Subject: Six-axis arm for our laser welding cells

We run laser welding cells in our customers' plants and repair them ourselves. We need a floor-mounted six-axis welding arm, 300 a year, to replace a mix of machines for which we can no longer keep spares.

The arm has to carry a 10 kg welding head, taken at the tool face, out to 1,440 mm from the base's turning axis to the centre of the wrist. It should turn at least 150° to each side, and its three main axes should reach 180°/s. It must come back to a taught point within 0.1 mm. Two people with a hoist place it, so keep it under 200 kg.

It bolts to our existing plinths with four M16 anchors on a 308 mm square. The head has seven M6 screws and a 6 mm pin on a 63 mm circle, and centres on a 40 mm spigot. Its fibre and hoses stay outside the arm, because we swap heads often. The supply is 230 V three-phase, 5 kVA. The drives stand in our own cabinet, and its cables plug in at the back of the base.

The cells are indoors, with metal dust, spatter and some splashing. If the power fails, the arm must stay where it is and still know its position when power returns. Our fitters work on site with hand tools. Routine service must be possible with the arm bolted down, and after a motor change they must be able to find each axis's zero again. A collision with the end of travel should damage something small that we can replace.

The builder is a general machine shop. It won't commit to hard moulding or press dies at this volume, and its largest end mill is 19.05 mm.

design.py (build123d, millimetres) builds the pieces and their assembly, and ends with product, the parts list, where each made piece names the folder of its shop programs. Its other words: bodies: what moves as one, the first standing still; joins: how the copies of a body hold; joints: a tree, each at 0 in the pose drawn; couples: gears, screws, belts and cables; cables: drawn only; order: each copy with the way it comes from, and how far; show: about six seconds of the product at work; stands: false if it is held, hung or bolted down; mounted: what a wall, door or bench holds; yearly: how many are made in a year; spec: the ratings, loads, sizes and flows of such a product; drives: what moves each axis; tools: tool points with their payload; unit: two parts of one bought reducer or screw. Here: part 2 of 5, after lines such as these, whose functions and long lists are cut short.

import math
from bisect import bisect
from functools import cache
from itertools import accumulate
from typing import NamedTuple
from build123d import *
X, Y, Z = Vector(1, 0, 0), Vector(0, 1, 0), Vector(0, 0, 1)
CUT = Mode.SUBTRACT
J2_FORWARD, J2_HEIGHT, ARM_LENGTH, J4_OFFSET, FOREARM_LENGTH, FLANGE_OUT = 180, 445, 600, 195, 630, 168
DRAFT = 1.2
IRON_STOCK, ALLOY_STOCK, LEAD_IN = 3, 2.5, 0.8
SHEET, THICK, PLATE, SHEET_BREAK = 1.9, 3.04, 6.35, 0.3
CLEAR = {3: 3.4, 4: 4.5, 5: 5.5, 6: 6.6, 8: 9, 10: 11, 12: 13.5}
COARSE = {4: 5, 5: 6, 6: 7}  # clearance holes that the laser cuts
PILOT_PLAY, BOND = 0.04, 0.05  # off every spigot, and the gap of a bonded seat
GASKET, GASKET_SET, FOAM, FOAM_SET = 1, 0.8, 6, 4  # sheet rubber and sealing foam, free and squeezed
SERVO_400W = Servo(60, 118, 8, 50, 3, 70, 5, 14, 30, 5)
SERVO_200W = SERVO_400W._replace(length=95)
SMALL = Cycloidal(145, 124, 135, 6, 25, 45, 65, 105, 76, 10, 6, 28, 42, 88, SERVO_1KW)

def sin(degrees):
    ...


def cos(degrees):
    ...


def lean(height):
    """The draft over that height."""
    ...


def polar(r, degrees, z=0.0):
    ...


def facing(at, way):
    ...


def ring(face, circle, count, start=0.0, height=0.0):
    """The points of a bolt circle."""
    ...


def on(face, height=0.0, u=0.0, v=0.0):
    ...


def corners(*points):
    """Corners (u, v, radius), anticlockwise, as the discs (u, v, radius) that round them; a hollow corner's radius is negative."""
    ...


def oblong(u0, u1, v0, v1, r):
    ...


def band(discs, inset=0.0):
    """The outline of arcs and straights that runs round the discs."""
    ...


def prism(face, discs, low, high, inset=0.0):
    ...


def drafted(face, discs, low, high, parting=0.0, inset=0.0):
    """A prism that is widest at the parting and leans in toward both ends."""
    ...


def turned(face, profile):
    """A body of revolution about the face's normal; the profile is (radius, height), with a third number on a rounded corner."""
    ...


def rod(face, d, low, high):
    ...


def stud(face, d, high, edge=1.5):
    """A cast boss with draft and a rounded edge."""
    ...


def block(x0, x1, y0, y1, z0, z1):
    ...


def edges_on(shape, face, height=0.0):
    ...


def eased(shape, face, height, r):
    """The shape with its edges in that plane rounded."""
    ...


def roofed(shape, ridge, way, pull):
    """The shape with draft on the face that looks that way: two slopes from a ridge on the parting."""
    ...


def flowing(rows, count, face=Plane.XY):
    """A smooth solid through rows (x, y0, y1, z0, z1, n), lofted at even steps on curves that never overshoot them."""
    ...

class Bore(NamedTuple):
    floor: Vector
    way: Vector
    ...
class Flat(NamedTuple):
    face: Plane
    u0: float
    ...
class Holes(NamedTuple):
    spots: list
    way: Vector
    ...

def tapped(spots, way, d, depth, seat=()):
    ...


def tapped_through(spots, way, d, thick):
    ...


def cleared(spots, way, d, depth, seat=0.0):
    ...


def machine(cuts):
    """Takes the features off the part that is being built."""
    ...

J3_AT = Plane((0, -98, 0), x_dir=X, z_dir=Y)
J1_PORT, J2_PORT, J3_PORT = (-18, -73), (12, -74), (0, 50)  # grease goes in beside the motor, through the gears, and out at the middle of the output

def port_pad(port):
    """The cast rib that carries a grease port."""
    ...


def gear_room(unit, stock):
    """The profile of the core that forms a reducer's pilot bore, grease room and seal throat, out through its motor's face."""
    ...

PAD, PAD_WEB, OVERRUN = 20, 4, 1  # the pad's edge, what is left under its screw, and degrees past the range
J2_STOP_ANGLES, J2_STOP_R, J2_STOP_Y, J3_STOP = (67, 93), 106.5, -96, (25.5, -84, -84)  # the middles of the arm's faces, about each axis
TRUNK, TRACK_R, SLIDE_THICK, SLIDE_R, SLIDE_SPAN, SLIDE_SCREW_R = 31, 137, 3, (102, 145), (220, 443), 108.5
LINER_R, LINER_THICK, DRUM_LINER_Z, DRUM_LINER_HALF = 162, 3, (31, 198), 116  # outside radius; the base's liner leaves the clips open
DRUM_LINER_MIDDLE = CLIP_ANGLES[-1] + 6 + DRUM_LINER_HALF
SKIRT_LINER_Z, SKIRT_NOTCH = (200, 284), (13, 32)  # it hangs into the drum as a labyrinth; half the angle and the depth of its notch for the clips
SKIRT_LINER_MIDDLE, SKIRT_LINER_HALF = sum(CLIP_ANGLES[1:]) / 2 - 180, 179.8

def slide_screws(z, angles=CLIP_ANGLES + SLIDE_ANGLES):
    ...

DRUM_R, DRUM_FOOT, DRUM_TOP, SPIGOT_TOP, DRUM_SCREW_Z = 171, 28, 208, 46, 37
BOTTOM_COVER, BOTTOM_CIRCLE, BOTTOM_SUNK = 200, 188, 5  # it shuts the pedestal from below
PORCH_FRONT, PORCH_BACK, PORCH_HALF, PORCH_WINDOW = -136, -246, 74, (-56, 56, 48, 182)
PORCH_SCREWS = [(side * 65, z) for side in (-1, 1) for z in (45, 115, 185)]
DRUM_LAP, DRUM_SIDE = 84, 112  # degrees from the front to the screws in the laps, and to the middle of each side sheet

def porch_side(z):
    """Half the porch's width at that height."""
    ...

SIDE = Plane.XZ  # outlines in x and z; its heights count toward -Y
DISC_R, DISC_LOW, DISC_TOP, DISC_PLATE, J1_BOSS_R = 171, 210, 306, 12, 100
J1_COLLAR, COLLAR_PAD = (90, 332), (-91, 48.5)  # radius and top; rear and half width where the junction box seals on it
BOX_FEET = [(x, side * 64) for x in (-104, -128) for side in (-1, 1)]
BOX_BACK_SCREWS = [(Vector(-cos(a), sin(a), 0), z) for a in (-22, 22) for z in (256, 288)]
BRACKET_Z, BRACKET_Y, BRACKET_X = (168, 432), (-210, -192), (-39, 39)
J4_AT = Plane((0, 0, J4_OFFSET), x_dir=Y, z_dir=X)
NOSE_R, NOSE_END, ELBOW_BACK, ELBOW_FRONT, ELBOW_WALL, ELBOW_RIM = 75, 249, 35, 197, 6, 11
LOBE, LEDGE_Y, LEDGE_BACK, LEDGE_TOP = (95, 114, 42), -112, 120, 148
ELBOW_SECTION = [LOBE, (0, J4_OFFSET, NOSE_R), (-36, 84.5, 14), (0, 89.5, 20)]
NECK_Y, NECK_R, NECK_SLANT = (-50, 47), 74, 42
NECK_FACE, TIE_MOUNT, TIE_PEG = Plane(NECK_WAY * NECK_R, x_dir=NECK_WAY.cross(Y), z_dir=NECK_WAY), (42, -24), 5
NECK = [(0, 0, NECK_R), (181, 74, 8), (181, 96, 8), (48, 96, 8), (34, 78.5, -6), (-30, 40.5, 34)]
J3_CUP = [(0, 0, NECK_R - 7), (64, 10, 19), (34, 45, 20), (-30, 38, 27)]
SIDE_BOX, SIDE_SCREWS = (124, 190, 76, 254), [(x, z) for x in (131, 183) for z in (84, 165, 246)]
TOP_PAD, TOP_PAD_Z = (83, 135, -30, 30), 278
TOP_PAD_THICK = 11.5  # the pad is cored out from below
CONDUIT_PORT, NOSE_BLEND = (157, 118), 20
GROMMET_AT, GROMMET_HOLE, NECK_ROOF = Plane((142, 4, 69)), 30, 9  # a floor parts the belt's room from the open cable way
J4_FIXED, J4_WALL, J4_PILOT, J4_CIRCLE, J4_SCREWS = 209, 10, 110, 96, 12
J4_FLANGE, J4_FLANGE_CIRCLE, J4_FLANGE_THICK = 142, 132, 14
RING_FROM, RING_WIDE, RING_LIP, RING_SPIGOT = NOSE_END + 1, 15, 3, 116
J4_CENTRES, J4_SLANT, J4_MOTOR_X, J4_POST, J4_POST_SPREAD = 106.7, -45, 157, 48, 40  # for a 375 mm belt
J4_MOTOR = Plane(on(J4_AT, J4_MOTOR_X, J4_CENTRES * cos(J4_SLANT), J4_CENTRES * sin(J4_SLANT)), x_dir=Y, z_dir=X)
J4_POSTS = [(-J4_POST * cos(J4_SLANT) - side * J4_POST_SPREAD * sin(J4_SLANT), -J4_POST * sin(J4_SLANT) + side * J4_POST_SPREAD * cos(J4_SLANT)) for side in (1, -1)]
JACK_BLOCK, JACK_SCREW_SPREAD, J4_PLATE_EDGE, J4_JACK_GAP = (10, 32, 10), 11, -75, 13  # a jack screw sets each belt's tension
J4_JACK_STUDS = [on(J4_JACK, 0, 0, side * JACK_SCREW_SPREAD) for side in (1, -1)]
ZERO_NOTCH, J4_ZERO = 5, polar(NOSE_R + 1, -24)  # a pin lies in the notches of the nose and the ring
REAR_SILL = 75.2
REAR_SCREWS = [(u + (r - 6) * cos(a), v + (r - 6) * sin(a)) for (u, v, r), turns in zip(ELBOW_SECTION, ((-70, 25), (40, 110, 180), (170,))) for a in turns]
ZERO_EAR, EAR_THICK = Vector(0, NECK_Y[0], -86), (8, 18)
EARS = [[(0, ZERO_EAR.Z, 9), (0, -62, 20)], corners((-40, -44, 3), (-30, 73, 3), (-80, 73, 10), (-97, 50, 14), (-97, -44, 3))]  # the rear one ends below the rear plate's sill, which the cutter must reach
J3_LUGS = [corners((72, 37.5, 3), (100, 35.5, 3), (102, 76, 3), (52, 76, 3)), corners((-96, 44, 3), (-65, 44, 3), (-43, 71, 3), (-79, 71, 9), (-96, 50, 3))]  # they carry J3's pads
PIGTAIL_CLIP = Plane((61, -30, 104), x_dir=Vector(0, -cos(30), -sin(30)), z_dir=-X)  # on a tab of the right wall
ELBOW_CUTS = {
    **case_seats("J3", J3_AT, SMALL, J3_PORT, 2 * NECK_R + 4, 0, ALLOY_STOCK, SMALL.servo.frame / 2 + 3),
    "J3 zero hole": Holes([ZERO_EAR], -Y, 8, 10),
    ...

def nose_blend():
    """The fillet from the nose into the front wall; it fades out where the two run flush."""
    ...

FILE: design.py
@cache
def elbow_skin():
    side, back, ridge = LEDGE_Y - ALLOY_STOCK, ELBOW_BACK - ALLOY_STOCK - lean(LOBE[0] + LOBE[2]), ELBOW_FRONT + 2
    with BuildPart() as skin:
        front = Plane(X * ridge, z_dir=X * cos(DRAFT) + Y * sin(DRAFT))
        body = eased(prism(Plane.YZ, ELBOW_SECTION, 0, ridge + 5).split(front, Keep.BOTTOM), front, 0, 10)
        add(roofed(body.split(Plane(X * ridge, z_dir=X * cos(DRAFT) - Y * sin(DRAFT)), Keep.BOTTOM), X * back, -X, Y))
        add(eased(drafted(SIDE, oblong(LEDGE_BACK, ridge + 0.3, 69.2, LEDGE_TOP, 9), -2, -side), SIDE, -side, 1.5))
        add(drafted(SIDE, oblong(*SIDE_BOX[:2], LEDGE_TOP - 20, SIDE_BOX[3], 8), 20, -side, inset=-1.5))
        add(roofed(rod(J4_AT, 2 * NOSE_R, ELBOW_FRONT - 20, NOSE_END + 10), X * (NOSE_END + ALLOY_STOCK + lean(NOSE_R)), X, Y))
        add(nose_blend())
        add(eased(eased(drafted(SIDE, NECK, -NECK_Y[1], -NECK_Y[0]), SIDE, -NECK_Y[1], 2.5), SIDE, -NECK_Y[0], 2.5))
        add(turned(J3_AT, [(0, SMALL.flange_to - ALLOY_STOCK), (NECK_R - 1.7, SMALL.flange_to - ALLOY_STOCK), (NECK_R - 1.3, 56), (0, 56)]))
        add([eased(drafted(SIDE, lug, 40, PAD / 2 - J3_STOP[1]), SIDE, PAD / 2 - J3_STOP[1], 1) for lug in J3_LUGS])
        add([drafted(SIDE, ear, -NECK_Y[0] - thick, -NECK_Y[0] - 0.5) for ear, thick in zip(EARS, EAR_THICK)])
        add(eased(eased(drafted(SIDE, oblong(*TOP_PAD[:2], 245, TOP_PAD_Z, 4.5), *TOP_PAD[2:]), SIDE, TOP_PAD[2], 3), SIDE, TOP_PAD[3], 3))
    return skin.part


@cache
def elbow_cores():
    rim, wall, bore = ELBOW_BACK + 14, ELBOW_FRONT - ELBOW_WALL, J4_FLANGE / 2 - 2
    face, pad, roof = SMALL.motor_at + ALLOY_STOCK, SMALL.servo.frame / 2 + 1, GROMMET_AT.origin.Z
    with BuildPart() as room:
        add(eased(eased(prism(Plane.YZ, ELBOW_SECTION, rim, wall, ELBOW_WALL), Plane.YZ, wall, 4), Plane.YZ, rim, 3))
        add(prism(Plane.YZ, ELBOW_SECTION, ELBOW_BACK - 25, rim + 1, ELBOW_RIM))
        with BuildPart() as side_room:
            add(drafted(SIDE, oblong(*SIDE_BOX, 10), 25, 25 - LEDGE_Y, inset=3))
            add([rod(facing((x, LEDGE_Y - 30, z), Y), 10, 0, 44) for x, z in SIDE_SCREWS], mode=CUT)
        add(side_room.part)
        add(eased(prism(Plane.XY, oblong(*TOP_PAD, 10), J4_OFFSET, TOP_PAD_Z - TOP_PAD_THICK, ELBOW_WALL), Plane.XY, TOP_PAD_Z - TOP_PAD_THICK, 2))
        add(turned(J4_AT, [(0, wall - 1), (58, wall - 1), (58, J4_FIXED - J4_WALL - 2, 3), (36, J4_FIXED - J4_WALL - 2), (36, J4_FIXED + 3 + ALLOY_STOCK), (bore, J4_FIXED + 3 + ALLOY_STOCK, 2), (bore, NOSE_END + 30), (0, NOSE_END + 30)]))
        add([stud(Plane(on(J4_MOTOR, wall + 1 - J4_MOTOR_X, *p), z_dir=-X), 16, wall + 3 - J4_MOTOR_X - PLATE) for p in J4_POSTS], mode=CUT)
        add([stud(Plane((wall + 1, p.Y, p.Z), z_dir=-X), 12, wall + 3 - p.X) for p in J4_JACK_STUDS], mode=CUT)
        add(prism(Plane(PIGTAIL_CLIP.origin, x_dir=Y, z_dir=X), [(0, 0, 8), (-28, 4, 11)], -2, 12), mode=CUT)
        add(prism(SIDE, corners((89, -9.3, 4), (175.4, roof, 3), (48, roof, 3), (89, 21, 20)), 6 - NECK_Y[1], -NECK_Y[0] - 7))  # the cable way in the neck
        add(rod(GROMMET_AT, GROMMET_HOLE + 12, 3, NECK_ROOF), mode=CUT)
        add(rod(GROMMET_AT, GROMMET_HOLE, -1, NECK_ROOF + 1))
        add(prism(SIDE, [(72, 30, 9), (52, 54, 9)], 11 - NECK_Y[1], 8))
        add(prism(NECK_FACE, [(88, -4, 12.5), (156, -4, 12.5)], -15, 14))
    with BuildPart() as cup:
        add(eased(drafted(SIDE, J3_CUP, -NECK_Y[1] - 25, 16, 16), SIDE, 16, 3))
        add(prism(J3_AT, oblong(-pad, pad, -pad, pad, 8), 70, face), mode=CUT)
        add(prism(J3_AT, port_pad(J3_PORT), 70, SMALL.motor_at - 0.5), mode=CUT)
        add(turned(J3_AT, [(0, 18), (SMALL.pilot / 2 - 4, 18), *gear_room(SMALL, ALLOY_STOCK)]))
    return [room.part + cup.part]


def make_elbow_housing():
    with BuildPart() as elbow:
        add(elbow_skin())
        for core in elbow_cores():
            add(core, mode=CUT)
        machine(ELBOW_CUTS)
    return elbow.part


# ---- Forearm, about the wrist centre
FOREARM_END = RING_FROM + RING_WIDE - FOREARM_LENGTH
FORE_AT = Plane((FOREARM_END, 0, 0), x_dir=Y, z_dir=X)
FORE_HALF, CHEEK_Y, FORK_Y, FORK_WIDE_Y, FORK_ROOT, FORE_WALL, COVER_BACK = 62, 65, 47, 53, -122, 6, -304
FORE_ROWS = [(-358, 73.5, 73.5, 2), (-347, 68.5, 68.5, 2), (-332, 67, 66.5, 2.3), (-303, 69, 64.5, 5.5), (-275, 71, 63, 18), (-235, 71.5, FORE_HALF, 30), (-120, 71.5, FORE_HALF, 30)]  # x, half width, half height, fullness
COVER_SCREWS = [(x, side * 55) for x in (0, -130, -260) for side in (1, -1)]
RIGHT, LEFT = Plane((0, 0, 0), x_dir=X, z_dir=-Y), Plane((0, 0, 0), x_dir=X, z_dir=Y)
J5_OUTPUT, J5_SEAT, J5_FLANGE, J5_FLANGE_THICK, J5_PILOT, J5_CIRCLE = 42, 60, 90, 10, 72, 82  # heights on RIGHT
J5_HUB, J5_OUT_CIRCLE, J5_SCREWS = 56, 34, 8
J5_MOTOR = Plane((-189.9, -57, 0), x_dir=X, z_dir=-Y)  # for a 520 mm belt
J5_SLOTS = [(u, v) for u in (-42, 42) for v in (-30, 30)]
JACK_BLOCK_X = -116
TRUNNION_PILOT, TRUNNION_FLANGE, TRUNNION_CIRCLE, TRUNNION_THICK = 53, 76, 65, 5
ZERO_LUG = (-6, -68)
LEAD_CLIP = Plane((-272, 53, -17), x_dir=-Z, z_dir=-Y)  # a pad in the left wall
# J6's leads cross J5 under the left cover: they wind on a drum that turns with the wrist, and the rest rolls as a U in a closed tray. Sizes on LEFT
WRIST_LEAD, LOOP_R, TRAY_R, TRAY_WALL, TRAY_FLOOR, TRAY_TOP = 5, 40, 44, 2, CHEEK_Y + 3, CHEEK_Y + 15
LOOP_NEAR, TRAY_END, TRAY_POST, TRAY_GROOVE = -80, -158, (-65, 26.5, 13), (1, 14, 6)  # the middles of the U's nearest place and of the tray's end, the post that pinches the leads, the groove's sides and depth
TRAY_SCREWS = [(u, side * v) for u, v in (TRAY_POST[:2], (-199, 41)) for side in (1, -1)]
J4_DOWEL = (4, 16, 7)  # diameter, length, and depth in the forearm
FOREARM_CUTS = {
    "end face": Bore(on(FORE_AT), -X, 2 * NOSE_R + 6, ALLOY_STOCK + 2.5, 100),
    "ring pilot": Bore(on(FORE_AT, 4), -X, RING_SPIGOT, 4, 100, 4),
    "J4 screws": tapped(ring(FORE_AT, J4_FLANGE_CIRCLE, J4_SCREWS, 15), -X, 5, 9.5),
    "J4 dowel": Holes(ring(FORE_AT, J4_FLANGE_CIRCLE, 1), -X, J4_DOWEL[0], J4_DOWEL[2], reamed=True),
    **{f"{name} cover face": Flat(face.offset(CHEEK_Y), COVER_BACK - 1, 75, -80, 80, 7) for name, face in (("left", LEFT), ("right", RIGHT))},
    **{f"{name} cover screws": tapped([on(face, CHEEK_Y, *p) for p in COVER_SCREWS], face.z_dir, 4, 11) for name, face in (("left", LEFT), ("right", RIGHT))},
    "J5 flange seat": Bore(on(RIGHT, J5_SEAT), -Y, J5_FLANGE + 1, CHEEK_Y - J5_SEAT, J5_PILOT - 6),
    "J5 pilot": Bore(on(RIGHT, FORK_Y - 1), -Y, J5_PILOT, J5_SEAT - FORK_Y + 1, J5_PILOT - 6, J5_SEAT - FORK_Y + 1),
    "J5 screws": tapped(ring(RIGHT, J5_CIRCLE, J5_SCREWS, 22.5, J5_SEAT), -Y, 4, 14),
    "motor plate pocket": Flat(J5_MOTOR, -56, 62, -42, 42, CHEEK_Y + J5_MOTOR.origin.Y, 7),
    "motor plate screws": tapped_through([on(J5_MOTOR, 0, *p) for p in J5_SLOTS], -Y, 5, 13),
    "jack block screws": tapped([on(RIGHT, CHEEK_Y, JACK_BLOCK_X, side * JACK_SCREW_SPREAD) for side in (1, -1)], -Y, 4, 8),
    "trunnion seat": Bore(on(LEFT, CHEEK_Y - TRUNNION_THICK), Y, TRUNNION_FLANGE + 1, TRUNNION_THICK, TRUNNION_PILOT - 6),
    "trunnion pilot": Bore(on(LEFT, FORK_Y - 1), Y, TRUNNION_PILOT, CHEEK_Y - TRUNNION_THICK - FORK_Y + 1, TRUNNION_PILOT - 6, CHEEK_Y - TRUNNION_THICK - FORK_Y + 1),
    "trunnion screws": tapped(ring(LEFT, TRUNNION_CIRCLE, 4, 45, CHEEK_Y - TRUNNION_THICK), Y, 4, 14),
    "lead clip hole": cleared([on(LEAD_CLIP, LEAD_CLIP.origin.Y - CHEEK_Y)], Y, 6, CHEEK_Y - LEAD_CLIP.origin.Y + 1),
    "lead groove": Flat(LEFT.offset(CHEEK_Y - TRAY_GROOVE[2]), -146, -74, *TRAY_GROOVE[:2], TRAY_GROOVE[2], 5),
    "tray screws": tapped([on(LEFT, CHEEK_Y, *p) for p in TRAY_SCREWS], Y, 4, 7.5),
    "J5 zero hole": Holes([Vector(ZERO_LUG[0], 62, ZERO_LUG[1])], Y, 5, 15, reamed=True),
}


@cache
def forearm_skin():
    tip = [(FORE_HALF * cos(a), FORE_ROWS[-1][1], FORE_HALF * sin(a), FORE_ROWS[-1][3]) for a in (90, 70, 50, 35, 18, 4)]
    rows = [(FOREARM_END - ALLOY_STOCK - 2, NOSE_R, NOSE_R, 2), *FORE_ROWS, *tip]
    gap = [(FORK_ROOT, -FORK_WIDE_Y, 34), (-50, -FORK_WIDE_Y, 8), (-41, -FORK_Y, 8), (90, -FORK_Y, 3), (90, FORK_Y, 3), (-41, FORK_Y, 8), (-50, FORK_WIDE_Y, 8), (FORK_ROOT, FORK_WIDE_Y, 34)]
    with BuildPart() as skin:
        add(roofed(flowing([(x, -wide, wide, -high, high, n) for x, wide, high, n in rows], 48), X * (FOREARM_END - ALLOY_STOCK - 1.5), -X, Z))
        add(Solid.make_loft([Plane.XY.offset(z) * band(corners(*gap), -lean(z)) for z in (-70, 0, 70)], ruled=True), mode=CUT)
        lug = prism(SIDE, [(*ZERO_LUG, 8), (ZERO_LUG[0] + 6, -53, 4), (ZERO_LUG[0] - 16, -53, 4)], -63, -FORK_Y - 1)
        add(roofed(roofed(lug, Vector(0, 62.5, -40), Y, Z), Vector(0, FORK_Y + 1.5, -40), -Y, Z))
    return skin.part


@cache
def forearm_cores():
    rows = [(FOREARM_END - 30, 52, 52, 2), (FOREARM_END + 12, 52, 52, 2), (-332, 58, 58, 2.2), (-303, 58, 57.5, 3.5), (-275, 57, 56.5, 4.5), (-235, 57, 55.5, 5), (FORK_ROOT - FORE_WALL - 2, 57, 55.5, 5)]
    with BuildPart() as room:
        add(flowing([(x, -(wide if x < -290 else wide - 8), wide, -high, high, n) for x, wide, high, n in rows], 20))
        add(prism(J5_MOTOR, oblong(-36, 36, -33, 33, 5), -20, 40))
        add(prism(LEFT, oblong(-246, -136, -34, 34, 16), 35, 97))
        add(eased(prism(LEAD_CLIP, oblong(-28, 10, -11, 11, 5), -10, 0), LEAD_CLIP, 0, 2), mode=CUT)
    return [room.part, rod(RIGHT, J5_PILOT - 6, 20, 97) + rod(LEFT, TRUNNION_PILOT - 6, -21, 97)]


def make_forearm():
    with BuildPart() as forearm:
        add(forearm_skin())
        for core in forearm_cores():
            add(core, mode=CUT)
        machine(FOREARM_CUTS)
    return forearm.part


# ---- Side cover: its rim lies on z = 0
COVER_HALF, COVER_SKIRT, COVER_HIGH, COVER_WALL, COVER_RAMP, COVER_LIP, COVER_LAND, COVER_NOTCH, COVER_STOCK = 59, 16, 29, 3.6, -240, 4, 6, 8.5, 3
COVER_RIM = [(0, -1, COVER_HALF - 1), (0, 1, COVER_HALF - 1), (-256, COVER_HALF - 40, 40), (COVER_BACK + 6, 40, 6), (COVER_BACK + 6, -40, 6), (-256, 40 - COVER_HALF, 40)]
COVER_TOP = [(10, -13, 26), (10, 13, 26), (-256, 12, 27), (COVER_BACK + 8, 26, 6), (COVER_BACK + 8, -26, 6), (-256, -12, 27)]
COVER_MOUTH = (13, 62.5)  # diameter and y of the cut that breaks the upright edges of each notch
COVER_CUTS = {
    "rim": Flat(Plane((0, 0, 0), x_dir=X, z_dir=-Z), COVER_BACK - 10, COVER_HALF + 10, -COVER_HALF - 10, COVER_HALF + 10, COVER_STOCK + 1),
    **{f"screw notch {k + 1}": Flat(Plane((x, y, COVER_LAND)), -COVER_NOTCH / 2, COVER_NOTCH / 2, *sorted((-math.copysign(COVER_NOTCH / 2, y), math.copysign(10, y))), COVER_SKIRT + 2, 4.2) for k, (x, y) in enumerate(COVER_SCREWS)},
    **{f"notch mouth {k + 1}": Bore(Vector(x, math.copysign(COVER_MOUTH[1], y), COVER_LAND), Z, COVER_MOUTH[0], COVER_SKIRT + 2) for k, (x, y) in enumerate(COVER_SCREWS)},
    "screw holes": cleared([Vector(*p) for p in COVER_SCREWS], -Z, 4, COVER_LAND + 0.5),
}


def cover_shell(wall):
    """The cover's outside, or with a wall the room in it."""
    low = -COVER_STOCK - 15 * (wall > 0)
    levels = [(COVER_RIM, low, lean(low) * -1), (COVER_RIM, COVER_SKIRT - wall / 2, lean(COVER_SKIRT) * (1 + (wall > 0))), (COVER_TOP, COVER_HIGH - wall, -wall * 0.7)]
    with BuildPart() as shell:
        add(Solid.make_loft([Plane.XY.offset(z) * band(discs, wall + inset) for discs, z, inset in levels], ruled=True))
        split(bisect_by=Plane((COVER_RAMP, 0, COVER_HIGH - wall * 1.1), z_dir=(COVER_LIP - COVER_HIGH, 0, COVER_RAMP - COVER_BACK)), keep=Keep.BOTTOM)
        if not wall:
            fillet([e for e in edges_on(shell.part, Plane.XY, COVER_HIGH)], 6)
    return shell.part


@cache
def cover_cores():
    with BuildPart() as room:
        add(cover_shell(COVER_WALL))
        add([drafted(Plane.XY, [(x, y, 6.3), (x, y * 1.2, 8)], -COVER_STOCK - 0.5, COVER_HIGH, COVER_HIGH, -0.5) for x, y in COVER_SCREWS], mode=CUT)
    return [room.part]


def make_side_cover():
    with BuildPart() as cover:
        add(cover_shell(0))
        add(cover_cores(), mode=CUT)
        machine(COVER_CUTS)
    return cover.part


# ---- Wrist body: X toward the tool
J6_AT = Plane((0, 0, 0), x_dir=Y, z_dir=X)
BARREL_R, BARREL_Y, WRIST_R, WRIST_END, WRIST_BORE, WRIST_CIRCLE, WRIST_FLAT = 55, 45.5, 52, 104, 86, 94, 80
WRIST_PLATE, GUIDE_AT, BEARING_AT, BEARING = 6, 34.5, 37, (40, 52, 7)  # the reducer locates the wrist, so the 6808 is bonded where it comes to lie
J5_ZERO = Vector(-ZERO_LUG[1], BARREL_Y, ZERO_LUG[0])
WRIST_CUTS = {
    **{f"{name} side": Bore(on(face, BARREL_Y), face.z_dir, 2 * WRIST_FLAT, 10) for name, face in (("left", LEFT), ("right", RIGHT))},
    "J5 pilot": Bore(on(RIGHT, J5_OUTPUT), -Y, J5_HUB, BARREL_Y - J5_OUTPUT, 0, BARREL_Y - J5_OUTPUT),
    "bearing seat": Bore(on(LEFT, GUIDE_AT), Y, BEARING[1] + BOND, BARREL_Y - GUIDE_AT, 47, BARREL_Y - GUIDE_AT),
    "J5 screw face": Bore(on(RIGHT, J5_OUTPUT - WRIST_PLATE), Y, 45, 2.5),
    "J5 screws": cleared(ring(RIGHT, J5_OUT_CIRCLE, J5_SCREWS, 22.5, J5_OUTPUT), -Y, 5, WRIST_PLATE + 1),
    "J5 zero hole": Holes([J5_ZERO], Y, 5, 6, reamed=True),
    "end face": Bore(on(J6_AT, WRIST_END), X, 2 * WRIST_R + 6, ALLOY_STOCK + 1.5, WRIST_BORE - 8),
    "adapter pilot": Bore(on(J6_AT, WRIST_END - 4), X, WRIST_BORE, 4, WRIST_BORE - 4, 4),
    "J6 zero notch": Bore(on(J6_AT, WRIST_END - 8, 0, WRIST_R + 1), X, ZERO_NOTCH, 8),  # a gauge in the tool flange's dowel hole enters it
    "adapter screws": tapped(ring(J6_AT, WRIST_CIRCLE, 8, 22.5, WRIST_END), X, 4, 10),
}


@cache
def wrist_skin():
    raw = BARREL_Y + 1.8 + lean(BARREL_R)
    with BuildPart() as skin:
        add(roofed(turned(J6_AT, [(0, 0), (BARREL_Y, 0), (WRIST_R - 1.3, 36), (WRIST_R, WRIST_END + 6), (0, WRIST_END + 6)]), X * (WRIST_END + 2 + lean(WRIST_R)), X, Z))
        add(roofed(roofed(rod(LEFT, 2 * BARREL_R, -raw - 1, raw + 1), Y * raw, Y, Z), Y * -raw, -Y, Z))
        with BuildPart() as pad:
            add(turned(LEFT, [(0, -19), (BARREL_R - 1, -19), (BARREL_R + 1.5, -16, 1), (BARREL_R + 1.5, 16, 1), (BARREL_R - 1, 19), (0, 19)]))
            add(prism(Plane.XY, oblong(-70, 8, -18.5, 18.5, 9), -70, 70), mode=Mode.INTERSECT)
        add(pad.part)
    return skin.part


@cache
def wrist_cores():
    inner, floor = BARREL_R - 6, J5_OUTPUT - WRIST_PLATE - 1.6
    with BuildPart() as room:
        add(turned(LEFT, [(0, -floor), (inner, -floor, 4), (inner, GUIDE_AT - 3, 4), (23.5, GUIDE_AT - 3), (23.5, 75), (0, 75)]))
        add(turned(J6_AT, [(0, 30), (WRIST_BORE / 2 - 2, 30, 4), (WRIST_BORE / 2 - 2, WRIST_END + 35), (0, WRIST_END + 35)]))
        add(stud(Plane(J5_ZERO, z_dir=-Y), 12, 13), mode=CUT)
    return [room.part]


def make_wrist_body():
    with BuildPart() as wrist:
        add(wrist_skin())
        add(wrist_cores(), mode=CUT)
        machine(WRIST_CUTS)
    return wrist.part


# ---- Sheet pieces
def angle(face, u, v, thick, low, high):
    """A bend of one thickness' inside radius, its outer corner on the face's origin and its legs along the face's x and y."""
    with BuildSketch() as bend:
        Polygon((0, 0), (u, 0), (u, thick), (thick, thick), (thick, v), (0, v), align=None)
        fillet(bend.vertices().sort_by_distance((0, 0))[0], 2 * thick)
        fillet(bend.vertices().sort_by_distance((thick, thick))[0], thick)
    return Solid.extrude(face.offset(low) * bend.face(), face.z_dir * (high - low))


def blank(outline, holes=(), slots=()):
    """A flat outline with holes (u, v, diameter) and slots (u, v, width, travel, direction)."""
    with BuildSketch() as flat:
        add(Face(band(outline)))
        for u, v, d in holes:
            with Locations((u, v)):
                Circle(d / 2, mode=CUT)
        for u, v, wide, travel, turn in slots:
            with Locations((u, v)):
                SlotCenterToCenter(travel, wide, rotation=turn, mode=CUT)
    return flat.sketch


def shell(inner, thick, low, high, middle, half):
    """A rolled sheet about Z that reaches that angle to each side of the middle."""
    with BuildSketch(Plane.XZ.rotated((0, 0, middle - half))) as wall:
        with Locations((inner, low)):
            Rectangle(thick, high - low, align=(Align.MIN, Align.MIN))
    return Solid.revolve(wall.sketch.face(), 2 * half, Axis.Z)


# The drum's front sheet laps over two side sheets
DRUM_HALF, DRUM_HOLES = 90, [(polar(1, a), DRUM_SCREW_Z, 7) for a in (0, DRUM_LAP, -DRUM_LAP)]
DRUM_SIDE_R, DRUM_SIDE_HOLES = DRUM_R - 2 * SHEET, [(polar(1, side * (DRUM_SIDE - DRUM_LAP)), DRUM_SCREW_Z, 7) for side in (1, -1)]
DRUM_SIDE_HALF = [180 - DRUM_SIDE - math.degrees(math.asin((porch_side(z) + FOAM_SET) / DRUM_SIDE_R)) for z in (DRUM_FOOT, DRUM_TOP)]  # the ends follow the porch's draft


def make_base_drum():
    with BuildPart() as drum:
        add(shell(DRUM_R - SHEET, SHEET, DRUM_FOOT, DRUM_TOP, 0, DRUM_HALF))
        chamfer([e for e in drum.edges() if e.length > 2 * SHEET], SHEET_BREAK)
        add([rod(facing(Z * z, way), d, DRUM_R - 5, DRUM_R + 5) for way, z, d in DRUM_HOLES], mode=CUT)
    return drum.part


def make_drum_side():
    with BuildPart() as sheet:
        add(shell(DRUM_SIDE_R, SHEET, DRUM_FOOT, DRUM_TOP, 0, DRUM_SIDE_HALF[1] + 1))
        for side in (1, -1):
            low, high = (polar(DRUM_SIDE_R, side * half, z) for half, z in zip(DRUM_SIDE_HALF, (DRUM_FOOT, DRUM_TOP)))
            split(bisect_by=Plane(low, z_dir=(high - low).cross(Vector(low.X, low.Y)) * side), keep=Keep.BOTTOM)
        add([rod(facing(Z * z, way), d, DRUM_R - 7, DRUM_R) for way, z, d in DRUM_SIDE_HOLES], mode=CUT)
    return sheet.part


LINER_BORE, LINER_HOLES = LINER_R - BOND - LINER_THICK, [(way, z, 6) for way, z, _ in DRUM_HOLES]  # the tips of the drum's screws stand in these holes

def make_drum_liner():
    with BuildPart() as liner:
        add(shell(LINER_BORE, LINER_THICK, *DRUM_LINER_Z, DRUM_LINER_MIDDLE, DRUM_LINER_HALF))
        add([rod(facing(Z * z, way), d, LINER_BORE - 2, DRUM_R) for way, z, d in LINER_HOLES], mode=CUT)
    return liner.part


def make_skirt_liner():
    top, (half, deep) = SKIRT_LINER_Z[1], SKIRT_NOTCH
    with BuildPart() as liner:
        add(shell(LINER_BORE, LINER_THICK, *SKIRT_LINER_Z, SKIRT_LINER_MIDDLE, SKIRT_LINER_HALF))
        add(shell(LINER_BORE - 1, LINER_THICK + 2, top - deep, top + 1, SKIRT_LINER_MIDDLE + 180, half), mode=CUT)
    return liner.part


def make_bottom_cover():
    with BuildPart() as cover:
        with BuildSketch():
            Circle(BOTTOM_COVER / 2)
            with PolarLocations(BOTTOM_CIRCLE / 2, 4, 45):
                Circle(COARSE[4] / 2, mode=CUT)
        extrude(amount=SHEET)
    return cover.part


def make_slide_ring():
    with BuildPart() as slide:
        add(shell(SLIDE_R[0], SLIDE_R[1] - SLIDE_R[0], 0, SLIDE_THICK, sum(SLIDE_SPAN) / 2, (SLIDE_SPAN[1] - SLIDE_SPAN[0]) / 2))
        add([rod(Plane(p), CLEAR[5], 0, SLIDE_THICK) for p in slide_screws(0)], mode=CUT)
    return slide.part


class Socket(NamedTuple):
    u: float
    v: float
    shell: float
    square: float
    flange: float
    screw: int
    pins: tuple
    bore: float


SOCKETS = {"power": Socket(25, 88, 50.8, 44.5, 57, 4, (16, 12, 7), 26), "encoder": Socket(-31, 88, 38.1, 35, 44.5, 3, (14, 8, 2), 20)}  # MIL-DTL-5015, shells 32 and 24
BOARD, BOARD_THICK, BOARD_Z, BOARD_HOLES, STANDOFF = (96, 56), 1.6, 152, [(u, v) for u in (-43, 43) for v in (-23, 23)], (4.2, 20)
BOARD_OUTLINE, BOARD_HOLE = oblong(-BOARD[0] / 2, BOARD[0] / 2, -BOARD[1] / 2, BOARD[1] / 2, 2), 3.2
CELL_HOLDERS, HOLDER_PEGS = [(15, 10), (15, -10)], [(-2.75, -6, 2.64), (-49.23, 6, 2.64)]  # AA holders: plus terminals, and pegs from there
EARTH_AT, BATTERY_PLUG = (-34, 57), (40, -10)
CONNECTOR_PLATE = oblong(-72, 72, 37, 193, 7)
BATTERY_WINDOW, BATTERY_COVER = (oblong(-u, u, BOARD_Z - v, BOARD_Z + v, 8) for u, v in ((41, 21), (55, 29)))  # the cells face outward, behind a cover of their own
BATTERY_SCREWS = [(u, BOARD_Z + v) for u in (-48, 48) for v in (-12, 12)]
SOCKET_SCREWS = {name: [(s.u + a * s.square / 2, s.v + b * s.square / 2) for a in (-1, 1) for b in (-1, 1)] for name, s in SOCKETS.items()}
CONNECTOR_HOLES = [(*p, COARSE[5]) for p in PORCH_SCREWS] + [(s.u, s.v, s.shell + 0.6) for s in SOCKETS.values()] + [(*p, COARSE[4]) for p in SOCKET_SCREWS["power"]]
CONNECTOR_CUTS = {"socket screws": tapped_through([Vector(*p, THICK) for p in SOCKET_SCREWS["encoder"]], Z, 3, THICK),
                  "earth screw": tapped_through([Vector(*EARTH_AT, THICK)], Z, 5, THICK),
                  "cover screws": tapped_through([Vector(*p, THICK) for p in BATTERY_SCREWS], Z, 4, THICK),
                  "standoffs": Holes([Vector(u, BOARD_Z + v, THICK) for u, v in BOARD_HOLES], Z, STANDOFF[0], THICK + 1)}


def connector_blank():
    with BuildSketch() as flat:
        add(blank(CONNECTOR_PLATE, CONNECTOR_HOLES))
        add(Face(band(BATTERY_WINDOW)), mode=CUT)
    return flat.sketch


def make_connector_plate():
    with BuildPart() as plate:
        extrude(connector_blank(), THICK)
        machine(CONNECTOR_CUTS)
    return plate.part


def make_battery_cover():
    with BuildPart() as cover:
        extrude(blank(BATTERY_COVER, [(*p, COARSE[4]) for p in BATTERY_SCREWS]), THICK)
    return cover.part


def make_battery_board():
    with BuildPart() as board:
        extrude(blank(BOARD_OUTLINE, [(*p, BOARD_HOLE) for p in BOARD_HOLES] + [(x + u, y + v, d) for x, y in CELL_HOLDERS for u, v, d in HOLDER_PEGS]), BOARD_THICK)
    return board.part


BOX_FRONT, BOX_HALF, BOX_REAR, BOX_TOP, BOX_SKIRT, BOX_FLANGE = -80, 75, -149, 376, 246, 18
BOX_FOOT, BOX_LIP_HALF, BOX_NOTCH, GLAND_HOLE, GLAND_LONG, GLAND_THREAD = (-138, -96), 62, (COLLAR_PAD[1] + FOAM_SET, J1_COLLAR[1] + FOAM_SET), 40.5, 30, 10
BOX_PORT_X, BOX_PORT_Z = -117, {1: 348, -1: 338}  # left and right
BOX_LID_SCREWS = [(BOX_FRONT - 11, y) for y in (-52, 52)]
BOX_BLOCK_SCREWS = [(y, 352) for y in (-20, 20)]
CLINCH = (5.4, 0.9, 7.9, 2)  # an M4 self-clinching nut's shank and body
BOX_EARTH = Vector(BOX_FRONT, -60, 360)
BOX_CUTS = {"lid nuts": Holes([Vector(*p, BOX_TOP) for p in BOX_LID_SCREWS], Z, CLINCH[0], SHEET + 1), "earth screw": tapped_through([BOX_EARTH], X, 5, SHEET)}


def make_junction_box():
    """The two reliefs beside the lip are caulked, and the feet bedded on sealant, which is not drawn"""
    low, high = DISC_TOP + 2 * SHEET, BOX_TOP - 2 * SHEET
    with BuildPart() as box:
        for side in (1, -1):
            add(angle(Plane((BOX_FRONT, side * BOX_HALF, 0), x_dir=-X, z_dir=Z * side), BOX_FRONT - BOX_REAR, BOX_HALF, SHEET, *sorted((side * low, side * BOX_TOP))))
            add(angle(Plane((0, side * BOX_HALF, DISC_TOP), x_dir=Y * -side, z_dir=X * -side), BOX_FLANGE, 10, SHEET, *sorted(-side * x for x in BOX_FOOT)))
        add(block(BOX_FRONT - 5, BOX_FRONT + 1, -BOX_LIP_HALF - SHEET, BOX_LIP_HALF + SHEET, high, BOX_TOP), mode=CUT)
        add(angle(Plane((BOX_FRONT, 0, BOX_TOP), x_dir=-X, z_dir=-Y), BOX_FLANGE, 10, SHEET, -BOX_LIP_HALF, BOX_LIP_HALF))
        add(block(BOX_FRONT - 5, BOX_FRONT + 1, -BOX_NOTCH[0], BOX_NOTCH[0], DISC_TOP, BOX_NOTCH[1]), mode=CUT)
        add([rod(facing((BOX_PORT_X, 0, z), Y * side), GLAND_HOLE, 0, BOX_HALF + 1) for side, z in BOX_PORT_Z.items()], mode=CUT)
        add([rod(facing((*p, DISC_TOP), Z), COARSE[5], -1, 3) for p in BOX_FEET], mode=CUT)
        add([rod(facing((BOX_FRONT, *p), X), COARSE[4], -4, 1) for p in BOX_BLOCK_SCREWS], mode=CUT)
        machine(BOX_CUTS)
    return box.part


LID_FOAM, LID_FOAM_SET, LID_HALF = 3, 2, 80
LID_Z = BOX_TOP + LID_FOAM_SET
BOX_BACK_HALF, BOX_BACK_HOLES = 27.5, [(way, z, 5.5) for way, z in BOX_BACK_SCREWS]


def box_plan(r, front, half, holes):
    """The box from above, out to that radius, with holes (x, y, diameter)."""
    with BuildSketch() as plan:
        Circle(r)
        with Locations((front, 0)):
            Rectangle(DISC_R, 2 * half, align=(Align.MAX, Align.CENTER), mode=Mode.INTERSECT)
        for x, y, d in holes:
            with Locations((x, y)):
                Circle(d / 2, mode=CUT)
    return plan.sketch


def make_box_lid():
    with BuildPart() as lid:
        extrude(box_plan(DISC_R + SHEET, BOX_FRONT, LID_HALF, [(*p, COARSE[4]) for p in BOX_LID_SCREWS]), SHEET)
    return lid.part


def make_box_back():
    with BuildPart() as back:
        add(shell(DISC_R, SHEET, BOX_SKIRT, LID_Z, 180, BOX_BACK_HALF))
        add([rod(facing(Z * z, way), d, DISC_R - 5, DISC_R + 5) for way, z, d in BOX_BACK_HOLES], mode=CUT)
    return back.part


CONDUIT, CLAMP_SCREWS, CLAMP_OUT, SPACER = 34.5, 26, 36, 18
BRACKET_SPAN = BRACKET_X[1] - BRACKET_X[0]
BRACKET = corners((-BRACKET_SPAN / 2 - 14, -14, 5), (BRACKET_SPAN / 2 + 14, -14, 5), (BRACKET_SPAN / 2 + 14, 15, 5), (35, CLAMP_OUT + 11, 5), (-35, CLAMP_OUT + 11, 5), (-BRACKET_SPAN / 2 - 14, 15, 5))
BRACKET_HOLES = [(side * u, v, COARSE[6]) for side in (1, -1) for u, v in ((BRACKET_SPAN / 2, 0), (CLAMP_SCREWS, CLAMP_OUT))]


def make_conduit_bracket():
    with BuildPart() as bracket:
        extrude(blank(BRACKET, BRACKET_HOLES), THICK)
    return bracket.part


REAR_PLATE = [(*LOBE[:2], LOBE[2] - 0.5), (0, J4_OFFSET, NOSE_R - 0.5), (-36, REAR_SILL + 13.3, 13), (52, REAR_SILL - 39.7, -40)]
REAR_HOLES = [(*p, COARSE[4]) for p in REAR_SCREWS]


def make_rear_plate():
    with BuildPart() as plate:
        extrude(blank(REAR_PLATE, REAR_HOLES), SHEET)
    return plate.part


SIDE_PLATE = oblong(*SIDE_BOX, 8)
SIDE_BLOCK, SIDE_BLOCK_SPREAD, SIDE_EARTH = (CONDUIT_PORT[0], 208), 26, (146, 150)
SIDE_BLOCK_SCREWS = [(SIDE_BLOCK[0], SIDE_BLOCK[1] + side * SIDE_BLOCK_SPREAD) for side in (-1, 1)]
SIDE_HOLES = [(*p, COARSE[4]) for p in SIDE_SCREWS + SIDE_BLOCK_SCREWS] + [(*CONDUIT_PORT, GLAND_HOLE)]
SIDE_CUTS = {"earth screw": tapped_through([Vector(*SIDE_EARTH, THICK)], Z, 5, THICK)}


def make_side_plate():
    with BuildPart() as plate:
        extrude(blank(SIDE_PLATE, SIDE_HOLES), THICK)
        machine(SIDE_CUTS)
    return plate.part


J4_SLACK, J4_TAKE_UP = 5, 2  # how far the motor slides each way
J4_PLATE_SLOTS = [(u + (J4_SLACK - J4_TAKE_UP) / 2, v, COARSE[6], J4_SLACK + J4_TAKE_UP, 0) for u, v in J4_POSTS]
J4_PLATE = [(27, -27, 4), (27, 27, 4), (*J4_PLATE_SLOTS[0][:2], 12), (J4_PLATE_EDGE + 4, 12, 4), (J4_PLATE_EDGE + 4, -5, 4), (-27, -27, 4)]
MOTOR_HOLE = [(0, 0, SERVO_400W.pilot + 0.4)]
J4_PLATE_CUTS = {"motor screws": tapped_through(ring(Plane.XY, SERVO_400W.circle, 4, 45, PLATE), Z, 5, PLATE)}


def make_j4_motor_plate():
    with BuildPart() as plate:
        extrude(blank(J4_PLATE, MOTOR_HOLE, J4_PLATE_SLOTS), PLATE)
        machine(J4_PLATE_CUTS)
    return plate.part


J5_PLATE, TAB_X, TAB_HALF, TAB_HIGH = oblong(-52, 52, -39, 39, 5), 58.1, 9, 17
J5_PLATE_SLOTS = [(*p, COARSE[5], 5, 0) for p in J5_SLOTS]
J5_PLATE_HOLES = MOTOR_HOLE + [(p.X, p.Y, COARSE[5]) for p in ring(Plane.XY, SERVO_200W.circle, 4, 45)]


def make_j5_motor_plate():
    with BuildPart() as plate:
        extrude(blank(J5_PLATE, J5_PLATE_HOLES, J5_PLATE_SLOTS), THICK)
        add(angle(Plane((TAB_X, 0, 0), x_dir=-X, z_dir=Y), 12, TAB_HIGH, THICK, -TAB_HALF, TAB_HALF))  # the jack screw bears on this tab
    return plate.part


JACK_CUTS = {"screw holes": cleared([Vector(0, side * JACK_SCREW_SPREAD, JACK_BLOCK[2]) for side in (1, -1)], Z, 4, JACK_BLOCK[2] + 1),
             "jack screw": tapped_through([Vector(JACK_BLOCK[0] / 2, 0, JACK_BLOCK[2] / 2)], X, 4, JACK_BLOCK[0])}


def make_jack_block():
    with BuildPart() as jack:
        Box(*JACK_BLOCK, align=(Align.CENTER, Align.CENTER, Align.MIN))
        machine(JACK_CUTS)
    return jack.part


# ---- Gaskets, drawn at their free thickness
def gasket(outline, opening, inset, screws, d):
    """A frame between the outline and the opening, with an eye round each screw."""
    with BuildSketch() as flat:
        add(Face(band(opening, inset)))
        with Locations(*screws):
            Circle(1.5 * d, mode=CUT)
    with BuildPart() as frame:
        extrude(blank(outline, [(*p, CLEAR[d]) for p in screws]), GASKET)
        extrude(flat.sketch, GASKET, mode=CUT)
    return frame.part


def make_panel_gasket():
    return gasket(CONNECTOR_PLATE, oblong(*PORCH_WINDOW, 10), 0, PORCH_SCREWS, 5)


def make_battery_gasket():
    return gasket(BATTERY_COVER, BATTERY_WINDOW, 0, BATTERY_SCREWS, 4)


def make_rear_gasket():
    return gasket(REAR_PLATE, ELBOW_SECTION, ELBOW_RIM + 1.5, REAR_SCREWS, 4)


def make_side_gasket():
    return gasket(SIDE_PLATE, SIDE_PLATE, 6, SIDE_SCREWS, 4)


def make_cover_gasket():
    return gasket(COVER_RIM, COVER_RIM, 5, COVER_SCREWS, 4)


def make_lid_gasket():
    with BuildPart() as pad:
        extrude(box_plan(DISC_R, BOX_FRONT, LID_HALF - 1, [(*p, COARSE[4]) for p in BOX_LID_SCREWS]), LID_FOAM)
    return pad.part


BUNDLE, RISER_X = 28, -124  # the bore that squeezes J1's leads, which pack into 29, and where they rise into the box


def make_box_mat():
    """The box's walls stand in it, and it shuts the cable way round the leads. The left foot's notch also takes the earth lug."""
    with BuildPart() as mat:
        extrude(box_plan(DISC_R + 0.5, BOX_FRONT + 2, BOX_HALF + 2, [(RISER_X, 0, BUNDLE)]), FOAM)
        add([block(*BOX_FOOT, *span, 0, FOAM) for span in ((-LID_HALF, BOX_FLANGE - BOX_HALF), (36, LID_HALF))], mode=CUT)
        add(prism(Plane.XY, oblong(COLLAR_PAD[0], 0, -COLLAR_PAD[1], COLLAR_PAD[1], 2), 0, FOAM), mode=CUT)
    return mat.part


STRIP = 8  # the width of the self-adhesive foam strip


def make_foam_strip(long):
    """It sticks on x = 0, and runs up z."""
    return block(0, FOAM, -STRIP / 2, STRIP / 2, 0, long)


def make_collar_strip():
    """The strip as it lies over the collar's pad, under the box's notch."""
    with BuildPart() as strip:
        add(block(-STRIP / 2, STRIP / 2, -COLLAR_PAD[1] - FOAM, COLLAR_PAD[1] + FOAM, DISC_TOP + FOAM, J1_COLLAR[1] + FOAM))
        add(block(-STRIP, STRIP, -COLLAR_PAD[1], COLLAR_PAD[1], DISC_TOP, J1_COLLAR[1]), mode=CUT)
    return strip.part


# ---- Turned pieces: each has its outside and its inside as (radius, z), both with z rising
def spigot(d, play=PILOT_PLAY):
    return (d - play) / 2


def lathe_body(outside, inside):
    with BuildSketch(Plane.XZ) as half:
        Polygon(*outside, *inside[::-1], align=None)
    return half.sketch


C = 0.5  # lead-in on turned pieces
RING_NECK = spigot(RING_SPIGOT, 0.12)
RING_OUT = [(NOSE_R - C, 0), (NOSE_R, C), (NOSE_R, RING_WIDE - C), (NOSE_R - C, RING_WIDE), (RING_NECK, RING_WIDE), (RING_NECK, RING_WIDE + 3), (RING_NECK - C, RING_WIDE + 3 + C)]
RING_IN = [(J4_FLANGE / 2 + C, 0), (J4_FLANGE / 2, C), (J4_FLANGE / 2, RING_WIDE - RING_LIP), (51, RING_WIDE - RING_LIP), (51, RING_WIDE + 3 + C)]
RING_CUTS = {"screw holes": cleared(ring(Plane.XY, J4_FLANGE_CIRCLE, J4_SCREWS, 15, RING_WIDE), Z, 5, RING_LIP + 1),
             "dowel hole": Holes(ring(Plane.XY, J4_FLANGE_CIRCLE, 1, 0, RING_WIDE), Z, J4_DOWEL[0], RING_LIP + 1, reamed=True),
             "zero notch": Bore(J4_ZERO + Z * (RING_WIDE + C / 2), -Z, ZERO_NOTCH, RING_WIDE + C / 2)}


def make_j4_ring():
    with BuildPart() as band_:
        revolve(lathe_body(RING_OUT, RING_IN), Axis.Z)
        machine(RING_CUTS)
    return band_.part


TUBE_AT, TUBE_LONG, TUBE_CIRCLE = RING_FROM + RING_WIDE + 1, 96, 48
TUBE_OUT = [(16.5, -TUBE_LONG), (17, C - TUBE_LONG), (17, 0), (28.5, 0), (29, C), (29, 4 - C), (28.5, 4)]
TUBE_IN = [(15.5, -TUBE_LONG), (14.5, 1 - TUBE_LONG), (14.5, 2), (16.5, 4)]
TUBE_CUTS = {"screw holes": cleared(ring(Plane.XY, TUBE_CIRCLE, 4, 45, 4), Z, 3, 5)}


def make_cable_tube():
    with BuildPart() as tube:
        revolve(lathe_body(TUBE_OUT, TUBE_IN), Axis.Z)
        machine(TUBE_CUTS)
    return tube.part


TRUNNION_SEAT, JOURNAL = CHEEK_Y - TRUNNION_THICK, BEARING[0] + 0.015  # the journal is ground to m5
TRUNNION_OUT = [(JOURNAL / 2 - C, BEARING_AT), (JOURNAL / 2, BEARING_AT + C), (JOURNAL / 2, BEARING_AT + BEARING[2]), (21.5, BEARING_AT + BEARING[2]), (21.5, FORK_Y + 0.5), (spigot(TRUNNION_PILOT) - C, FORK_Y + 0.5),
                (spigot(TRUNNION_PILOT), FORK_Y + 1), (spigot(TRUNNION_PILOT), TRUNNION_SEAT), (TRUNNION_FLANGE / 2 - C, TRUNNION_SEAT), (TRUNNION_FLANGE / 2, TRUNNION_SEAT + C), (TRUNNION_FLANGE / 2, CHEEK_Y - C), (TRUNNION_FLANGE / 2 - C, CHEEK_Y)]
TRUNNION_IN = [(17, BEARING_AT), (16, BEARING_AT + 1), (16, CHEEK_Y - 12), (21, CHEEK_Y - 2), (23, CHEEK_Y)]
TRUNNION_CUTS = {"screw holes": cleared(ring(Plane.XY, TRUNNION_CIRCLE, 4, 45, CHEEK_Y), Z, 4, TRUNNION_THICK + 1)}


def make_trunnion():
    with BuildPart() as trunnion:
        revolve(lathe_body(TRUNNION_OUT, TRUNNION_IN), Axis.Z)
        machine(TRUNNION_CUTS)
    return trunnion.part


GUIDE_R, GUIDE_BORE, GUIDE_STEP, GUIDE_END = 15, 24, 43.5, 62  # it turns with the wrist inside the trunnion, grips J6's leads and carries their drum
GUIDE_WAY, GUIDE_SCREW_CIRCLE = (-7.5, 7.5, -11, 11), 22.5  # a plug passes; it lies across the wrist
GUIDE_OUT = [(BEARING[1] / 2 - C, GUIDE_AT), (BEARING[1] / 2, GUIDE_AT + C), (BEARING[1] / 2, BEARING_AT - 0.5), (GUIDE_R, BEARING_AT - 0.5), (GUIDE_R, GUIDE_END - C), (GUIDE_R - C, GUIDE_END)]
GUIDE_IN = [(GUIDE_BORE / 2 + C, GUIDE_AT), (GUIDE_BORE / 2, GUIDE_AT + C), (GUIDE_BORE / 2, GUIDE_STEP), (7, GUIDE_STEP), (7, GUIDE_END)]
GUIDE_CUTS = {"lead way": Flat(Plane.XY.offset(GUIDE_STEP - C), *GUIDE_WAY, GUIDE_END - GUIDE_STEP + 1, 4),
              "drum screws": tapped(ring(Plane.XY, GUIDE_SCREW_CIRCLE, 2, 0, GUIDE_END), Z, 3, 9.5)}


def make_lead_guide():
    with BuildPart() as guide:
        revolve(lathe_body(GUIDE_OUT, GUIDE_IN), Axis.Z)
        machine(GUIDE_CUTS)
    return guide.part


# In the drum the leads bend out of the guide, and follow a curved channel that meets the rim at a tangent
WIND_R, WIND_FLOOR, WIND_BEND, WIND_OUT, CHANNEL = LOOP_R - WRIST_LEAD / 2, TRAY_FLOOR + 1.5, 3 * WRIST_LEAD, 18.5, WRIST_LEAD + 0.4
CHANNEL_R = (LOOP_R ** 2 - WIND_OUT ** 2) / (2 * LOOP_R)
CHANNEL_END = math.degrees(math.atan2(WIND_OUT, CHANNEL_R))
LOOP_LEVELS = [WIND_FLOOR + WRIST_LEAD * 1.5, WIND_FLOOR + WRIST_LEAD / 2]


def make_lead_drum():
    low, top, hub = TRAY_FLOOR + 0.2, TRAY_TOP - 1, GUIDE_R + 2.5
    with BuildPart() as drum:
        add(turned(Plane.XY, [(0, GUIDE_END), (GUIDE_R + 0.25, GUIDE_END), (GUIDE_R + 0.25, GUIDE_END - 2), (hub, GUIDE_END - 2), (hub, low), (WIND_R, low), (WIND_R, top), (0, top)]))
        add(prism(Plane.XY, oblong(*GUIDE_WAY, 4), GUIDE_END - 1, top), mode=CUT)
        add(prism(Plane.XY, oblong(-hub, hub, *GUIDE_WAY[2:], 5), WIND_FLOOR, top), mode=CUT)
        with BuildPart() as ramp:
            add(block(-CHANNEL / 2, CHANNEL / 2, 0, WIND_OUT, GUIDE_END, top))
            add(rod(facing((0, WIND_OUT, LOOP_LEVELS[1] - WIND_BEND), X), 2 * WIND_BEND - WRIST_LEAD, -CHANNEL, CHANNEL), mode=CUT)
        add(ramp.part, mode=CUT)
        add(Pos(CHANNEL_R, WIND_OUT) * shell(CHANNEL_R - CHANNEL / 2, CHANNEL, WIND_FLOOR, top, 90 + CHANNEL_END / 2, 90 - CHANNEL_END / 2), mode=CUT)
        add([rod(Plane(p), CLEAR[3], -1, top) for p in GUIDE_CUTS["drum screws"].spots], mode=CUT)
    return drum.part


TRAY_LID, TRAY_HOLES = 3, [(*p, CLEAR[4]) for p in TRAY_SCREWS]
TRAY = [(0, 0, TRAY_R + TRAY_WALL), *((*p, 5) for p in TRAY_SCREWS[2:])]


def make_loop_tray():
    """The leads come up through its floor, and a post pinches them against the wall. A guard keeps them on the drum as it pays out."""
    u, v, r = TRAY_POST
    with BuildPart() as tray:
        add(prism(Plane.XY, TRAY, CHEEK_Y, TRAY_TOP))
        add(prism(Plane.XY, [(0, 0, TRAY_R), (TRAY_END, 0, TRAY_R)], TRAY_FLOOR, TRAY_TOP), mode=CUT)
        add(shell(TRAY_R, TRAY_WALL, TRAY_FLOOR, TRAY_TOP, 145, 55))
        add([prism(Plane.XY, [TRAY_POST, (u - 7, v, r)], TRAY_FLOOR, TRAY_TOP), rod(Plane((u, -v, 0)), 10, TRAY_FLOOR, TRAY_TOP)])
        add([rod(Plane.XY, 2 * WIND_R + 1.4, 0, TRAY_TOP), prism(Plane.XY, oblong(-114, u, TRAY_GROOVE[0], v - r - 0.2, 4), 0, TRAY_TOP)], mode=CUT)
        add([rod(Plane((*p, 0)), d, 0, TRAY_TOP) for *p, d in TRAY_HOLES], mode=CUT)
    return tray.part


def make_tray_lid():
    with BuildPart() as lid:
        extrude(blank(TRAY, TRAY_HOLES), TRAY_LID)
    return lid.part


ADAPTER_R, ADAPTER_THICK, J6_FLANGE, J6_FLANGE_THICK, J6_BODY, J6_CIRCLE, J6_HUB, J6_OUT_CIRCLE, J6_OUTPUT = 52.5, 13, 79, 10, 63, 71, 38, 27, 155
ADAPTER_OUT = [(spigot(WRIST_BORE) - C, -3.5), (spigot(WRIST_BORE), -3), (spigot(WRIST_BORE), 0), (ADAPTER_R - C, 0), (ADAPTER_R, C), (ADAPTER_R, ADAPTER_THICK - 1), (ADAPTER_R - 1, ADAPTER_THICK)]
ADAPTER_IN = [(40.5, -3.5), (40.5, 0), (SERVO_200W.pilot / 2 + C, 0), (SERVO_200W.pilot / 2, C), (SERVO_200W.pilot / 2, ADAPTER_THICK - C), (SERVO_200W.pilot / 2 + C, ADAPTER_THICK)]
ADAPTER_CUTS = {"wrist screws": Holes(ring(Plane.XY, WRIST_CIRCLE, 8, 22.5, ADAPTER_THICK - 5), Z, CLEAR[4], ADAPTER_THICK - 4, 0, (7.5, 6)),
                "reducer screws": tapped_through(ring(Plane.XY, J6_CIRCLE, 8, 22.5, ADAPTER_THICK), Z, 4, ADAPTER_THICK),
                "motor screws": tapped_through(ring(Plane.XY, SERVO_200W.circle, 4, 45, ADAPTER_THICK), Z, 5, ADAPTER_THICK)}


def make_adapter_ring():
    with BuildPart() as adapter:
        revolve(lathe_body(ADAPTER_OUT, ADAPTER_IN), Axis.Z)
        machine(ADAPTER_CUTS)
    return adapter.part


# z = 0 is the tool face. It has the bolt circle, H7 recess and pin hole of ISO 9409-1-63; its rim is under that standard's 80, so tools centre in the recess
TOOL_R, TOOL_THICK, TOOL_RECESS, TOOL_DEEP, TOOL_CIRCLE = 37.5, 15, 40, 6, 63
TOOL_PIN, *TOOL_SCREWS = ring(Plane.XY, TOOL_CIRCLE, 8, 90)
J6_DOWEL, J6_DOWEL_CIRCLE = (3, 10, 5), 32  # diameter, length, and depth in the flange
TOOL_BACK = J6_OUTPUT - FLANGE_OUT
TOOL_OUT = [(TOOL_R - 1, -TOOL_THICK), (TOOL_R, 1 - TOOL_THICK), (TOOL_R, -1), (TOOL_R - 1, 0)]
TOOL_IN = [(J6_HUB / 2 + C, -TOOL_THICK), (J6_HUB / 2, C - TOOL_THICK), (J6_HUB / 2, TOOL_BACK), (6, TOOL_BACK), (6, -TOOL_DEEP), (TOOL_RECESS / 2, -TOOL_DEEP), (TOOL_RECESS / 2, -C), (TOOL_RECESS / 2 + C, 0)]
TOOL_CUTS = {"reducer screws": Holes(ring(Plane.XY, J6_OUT_CIRCLE, 8, 22.5, -TOOL_DEEP - 4.2), Z, CLEAR[4], 4, 0, (7.5, 5)),  # sunk, to leave the recess free for the tool's spigot
             "J6 dowel": Holes(ring(Plane.XY, J6_DOWEL_CIRCLE, 1, 0, -TOOL_DEEP), Z, J6_DOWEL[0], -TOOL_BACK - TOOL_DEEP + 1, reamed=True),
             "tool screws": tapped_through(TOOL_SCREWS, Z, 6, TOOL_THICK),
             "tool dowel": Holes([TOOL_PIN], Z, 6, 8, reamed=True)}


def make_tool_flange():
    with BuildPart() as flange:
        revolve(lathe_body(TOOL_OUT, TOOL_IN), Axis.Z)
        machine(TOOL_CUTS)
    return flange.part


# ---- HTD 5M pulleys and belts; z counts from the motor's flange
BELT_PITCH, BELT_WIDE, BELT_BACK, PITCH_LINE = 5, 9, 1.7, 0.57
GROOVE = {3.175: 2.2, 3.969: 1.1}  # diameter and depth of the two end-mill plunges that form a groove's root and mouth
MOTOR_TEETH, J4_TEETH, J5_TEETH, TEETH_FROM, TEETH_TO, J5_TEETH_TO, FLANGE_THICK, BELT_FROM = 24, 40, 32, 18.5, 29.5, 28.8, 2, 19.2
J4_SHAFT, J4_SHAFT_CIRCLE, J4_SHAFT_END, J5_SHAFT, J5_SHAFT_CIRCLE, J5_SHAFT_END, PULLEY_WEB, SET_SCREW_Z = 46, 41, 27, 25, 17, 20.5, 5, 12


def tip(teeth):
    return teeth * BELT_PITCH / 2 / math.pi - PITCH_LINE


MOTOR_PULLEY_OUT = [(13.5, 7), (14, 7.5), (14, 17), (22, 17), (22, TEETH_FROM), (tip(MOTOR_TEETH), TEETH_FROM), (tip(MOTOR_TEETH), TEETH_TO - 1), (tip(MOTOR_TEETH) - 1, TEETH_TO)]
MOTOR_PULLEY_IN = [(7.5, 7), (7, 7.5), (7, TEETH_TO - C), (7.5, TEETH_TO)]
MOTOR_PULLEY_CUTS = {"set screw": tapped([Vector(14, 0, SET_SCREW_Z)], X, 4, 6)}
J4_PULLEY_OUT = [(tip(J4_TEETH), TEETH_FROM), (tip(J4_TEETH), TEETH_TO), (tip(J4_TEETH) + 3, TEETH_TO), (tip(J4_TEETH) + 3, TEETH_TO + FLANGE_THICK)]
J4_PULLEY_IN = [(25, TEETH_FROM), (25, J4_SHAFT_END - PULLEY_WEB), (18, J4_SHAFT_END - PULLEY_WEB), (18, J4_SHAFT_END), (J4_SHAFT / 2, J4_SHAFT_END), (J4_SHAFT / 2, TEETH_TO + FLANGE_THICK - C), (J4_SHAFT / 2 + C, TEETH_TO + FLANGE_THICK)]
J4_PULLEY_CUTS = {"screw holes": Holes(ring(Plane.XY, J4_SHAFT_CIRCLE, 6, 0, J4_SHAFT_END - PULLEY_WEB), -Z, 3.2, PULLEY_WEB + 1)}
J5_PULLEY_OUT = [(tip(J5_TEETH), TEETH_FROM), (tip(J5_TEETH), J5_TEETH_TO), (tip(J5_TEETH) + 3, J5_TEETH_TO), (tip(J5_TEETH) + 3, J5_TEETH_TO + FLANGE_THICK)]
J5_PULLEY_IN = [(J5_SHAFT / 2 + C, TEETH_FROM), (J5_SHAFT / 2, TEETH_FROM + C), (J5_SHAFT / 2, J5_SHAFT_END), (5.5, J5_SHAFT_END), (5.5, J5_SHAFT_END + PULLEY_WEB), (13, J5_SHAFT_END + PULLEY_WEB), (13, J5_TEETH_TO + FLANGE_THICK)]
J5_PULLEY_CUTS = {"screw holes": cleared(ring(Plane.XY, J5_SHAFT_CIRCLE, 4, 45, J5_SHAFT_END), -Z, 3, PULLEY_WEB + 1)}


def groove_circle(teeth, d):
    return 2 * (tip(teeth) - GROOVE[d]) + d


def grooves(teeth):
    with BuildSketch() as gaps:
        for d in GROOVE:
            with PolarLocations(groove_circle(teeth, d) / 2, teeth):
                Circle(d / 2)
    return gaps.sketch


KEY_PLAY = 0.3


def key_top(servo):
    return servo.shaft / 2 + 0.4 * servo.key


def key_way(servo, low, high):
    """The way for a DIN 6885 key, toward +X."""
    return block(0, key_top(servo) + KEY_PLAY, -servo.key / 2, servo.key / 2, low, high)
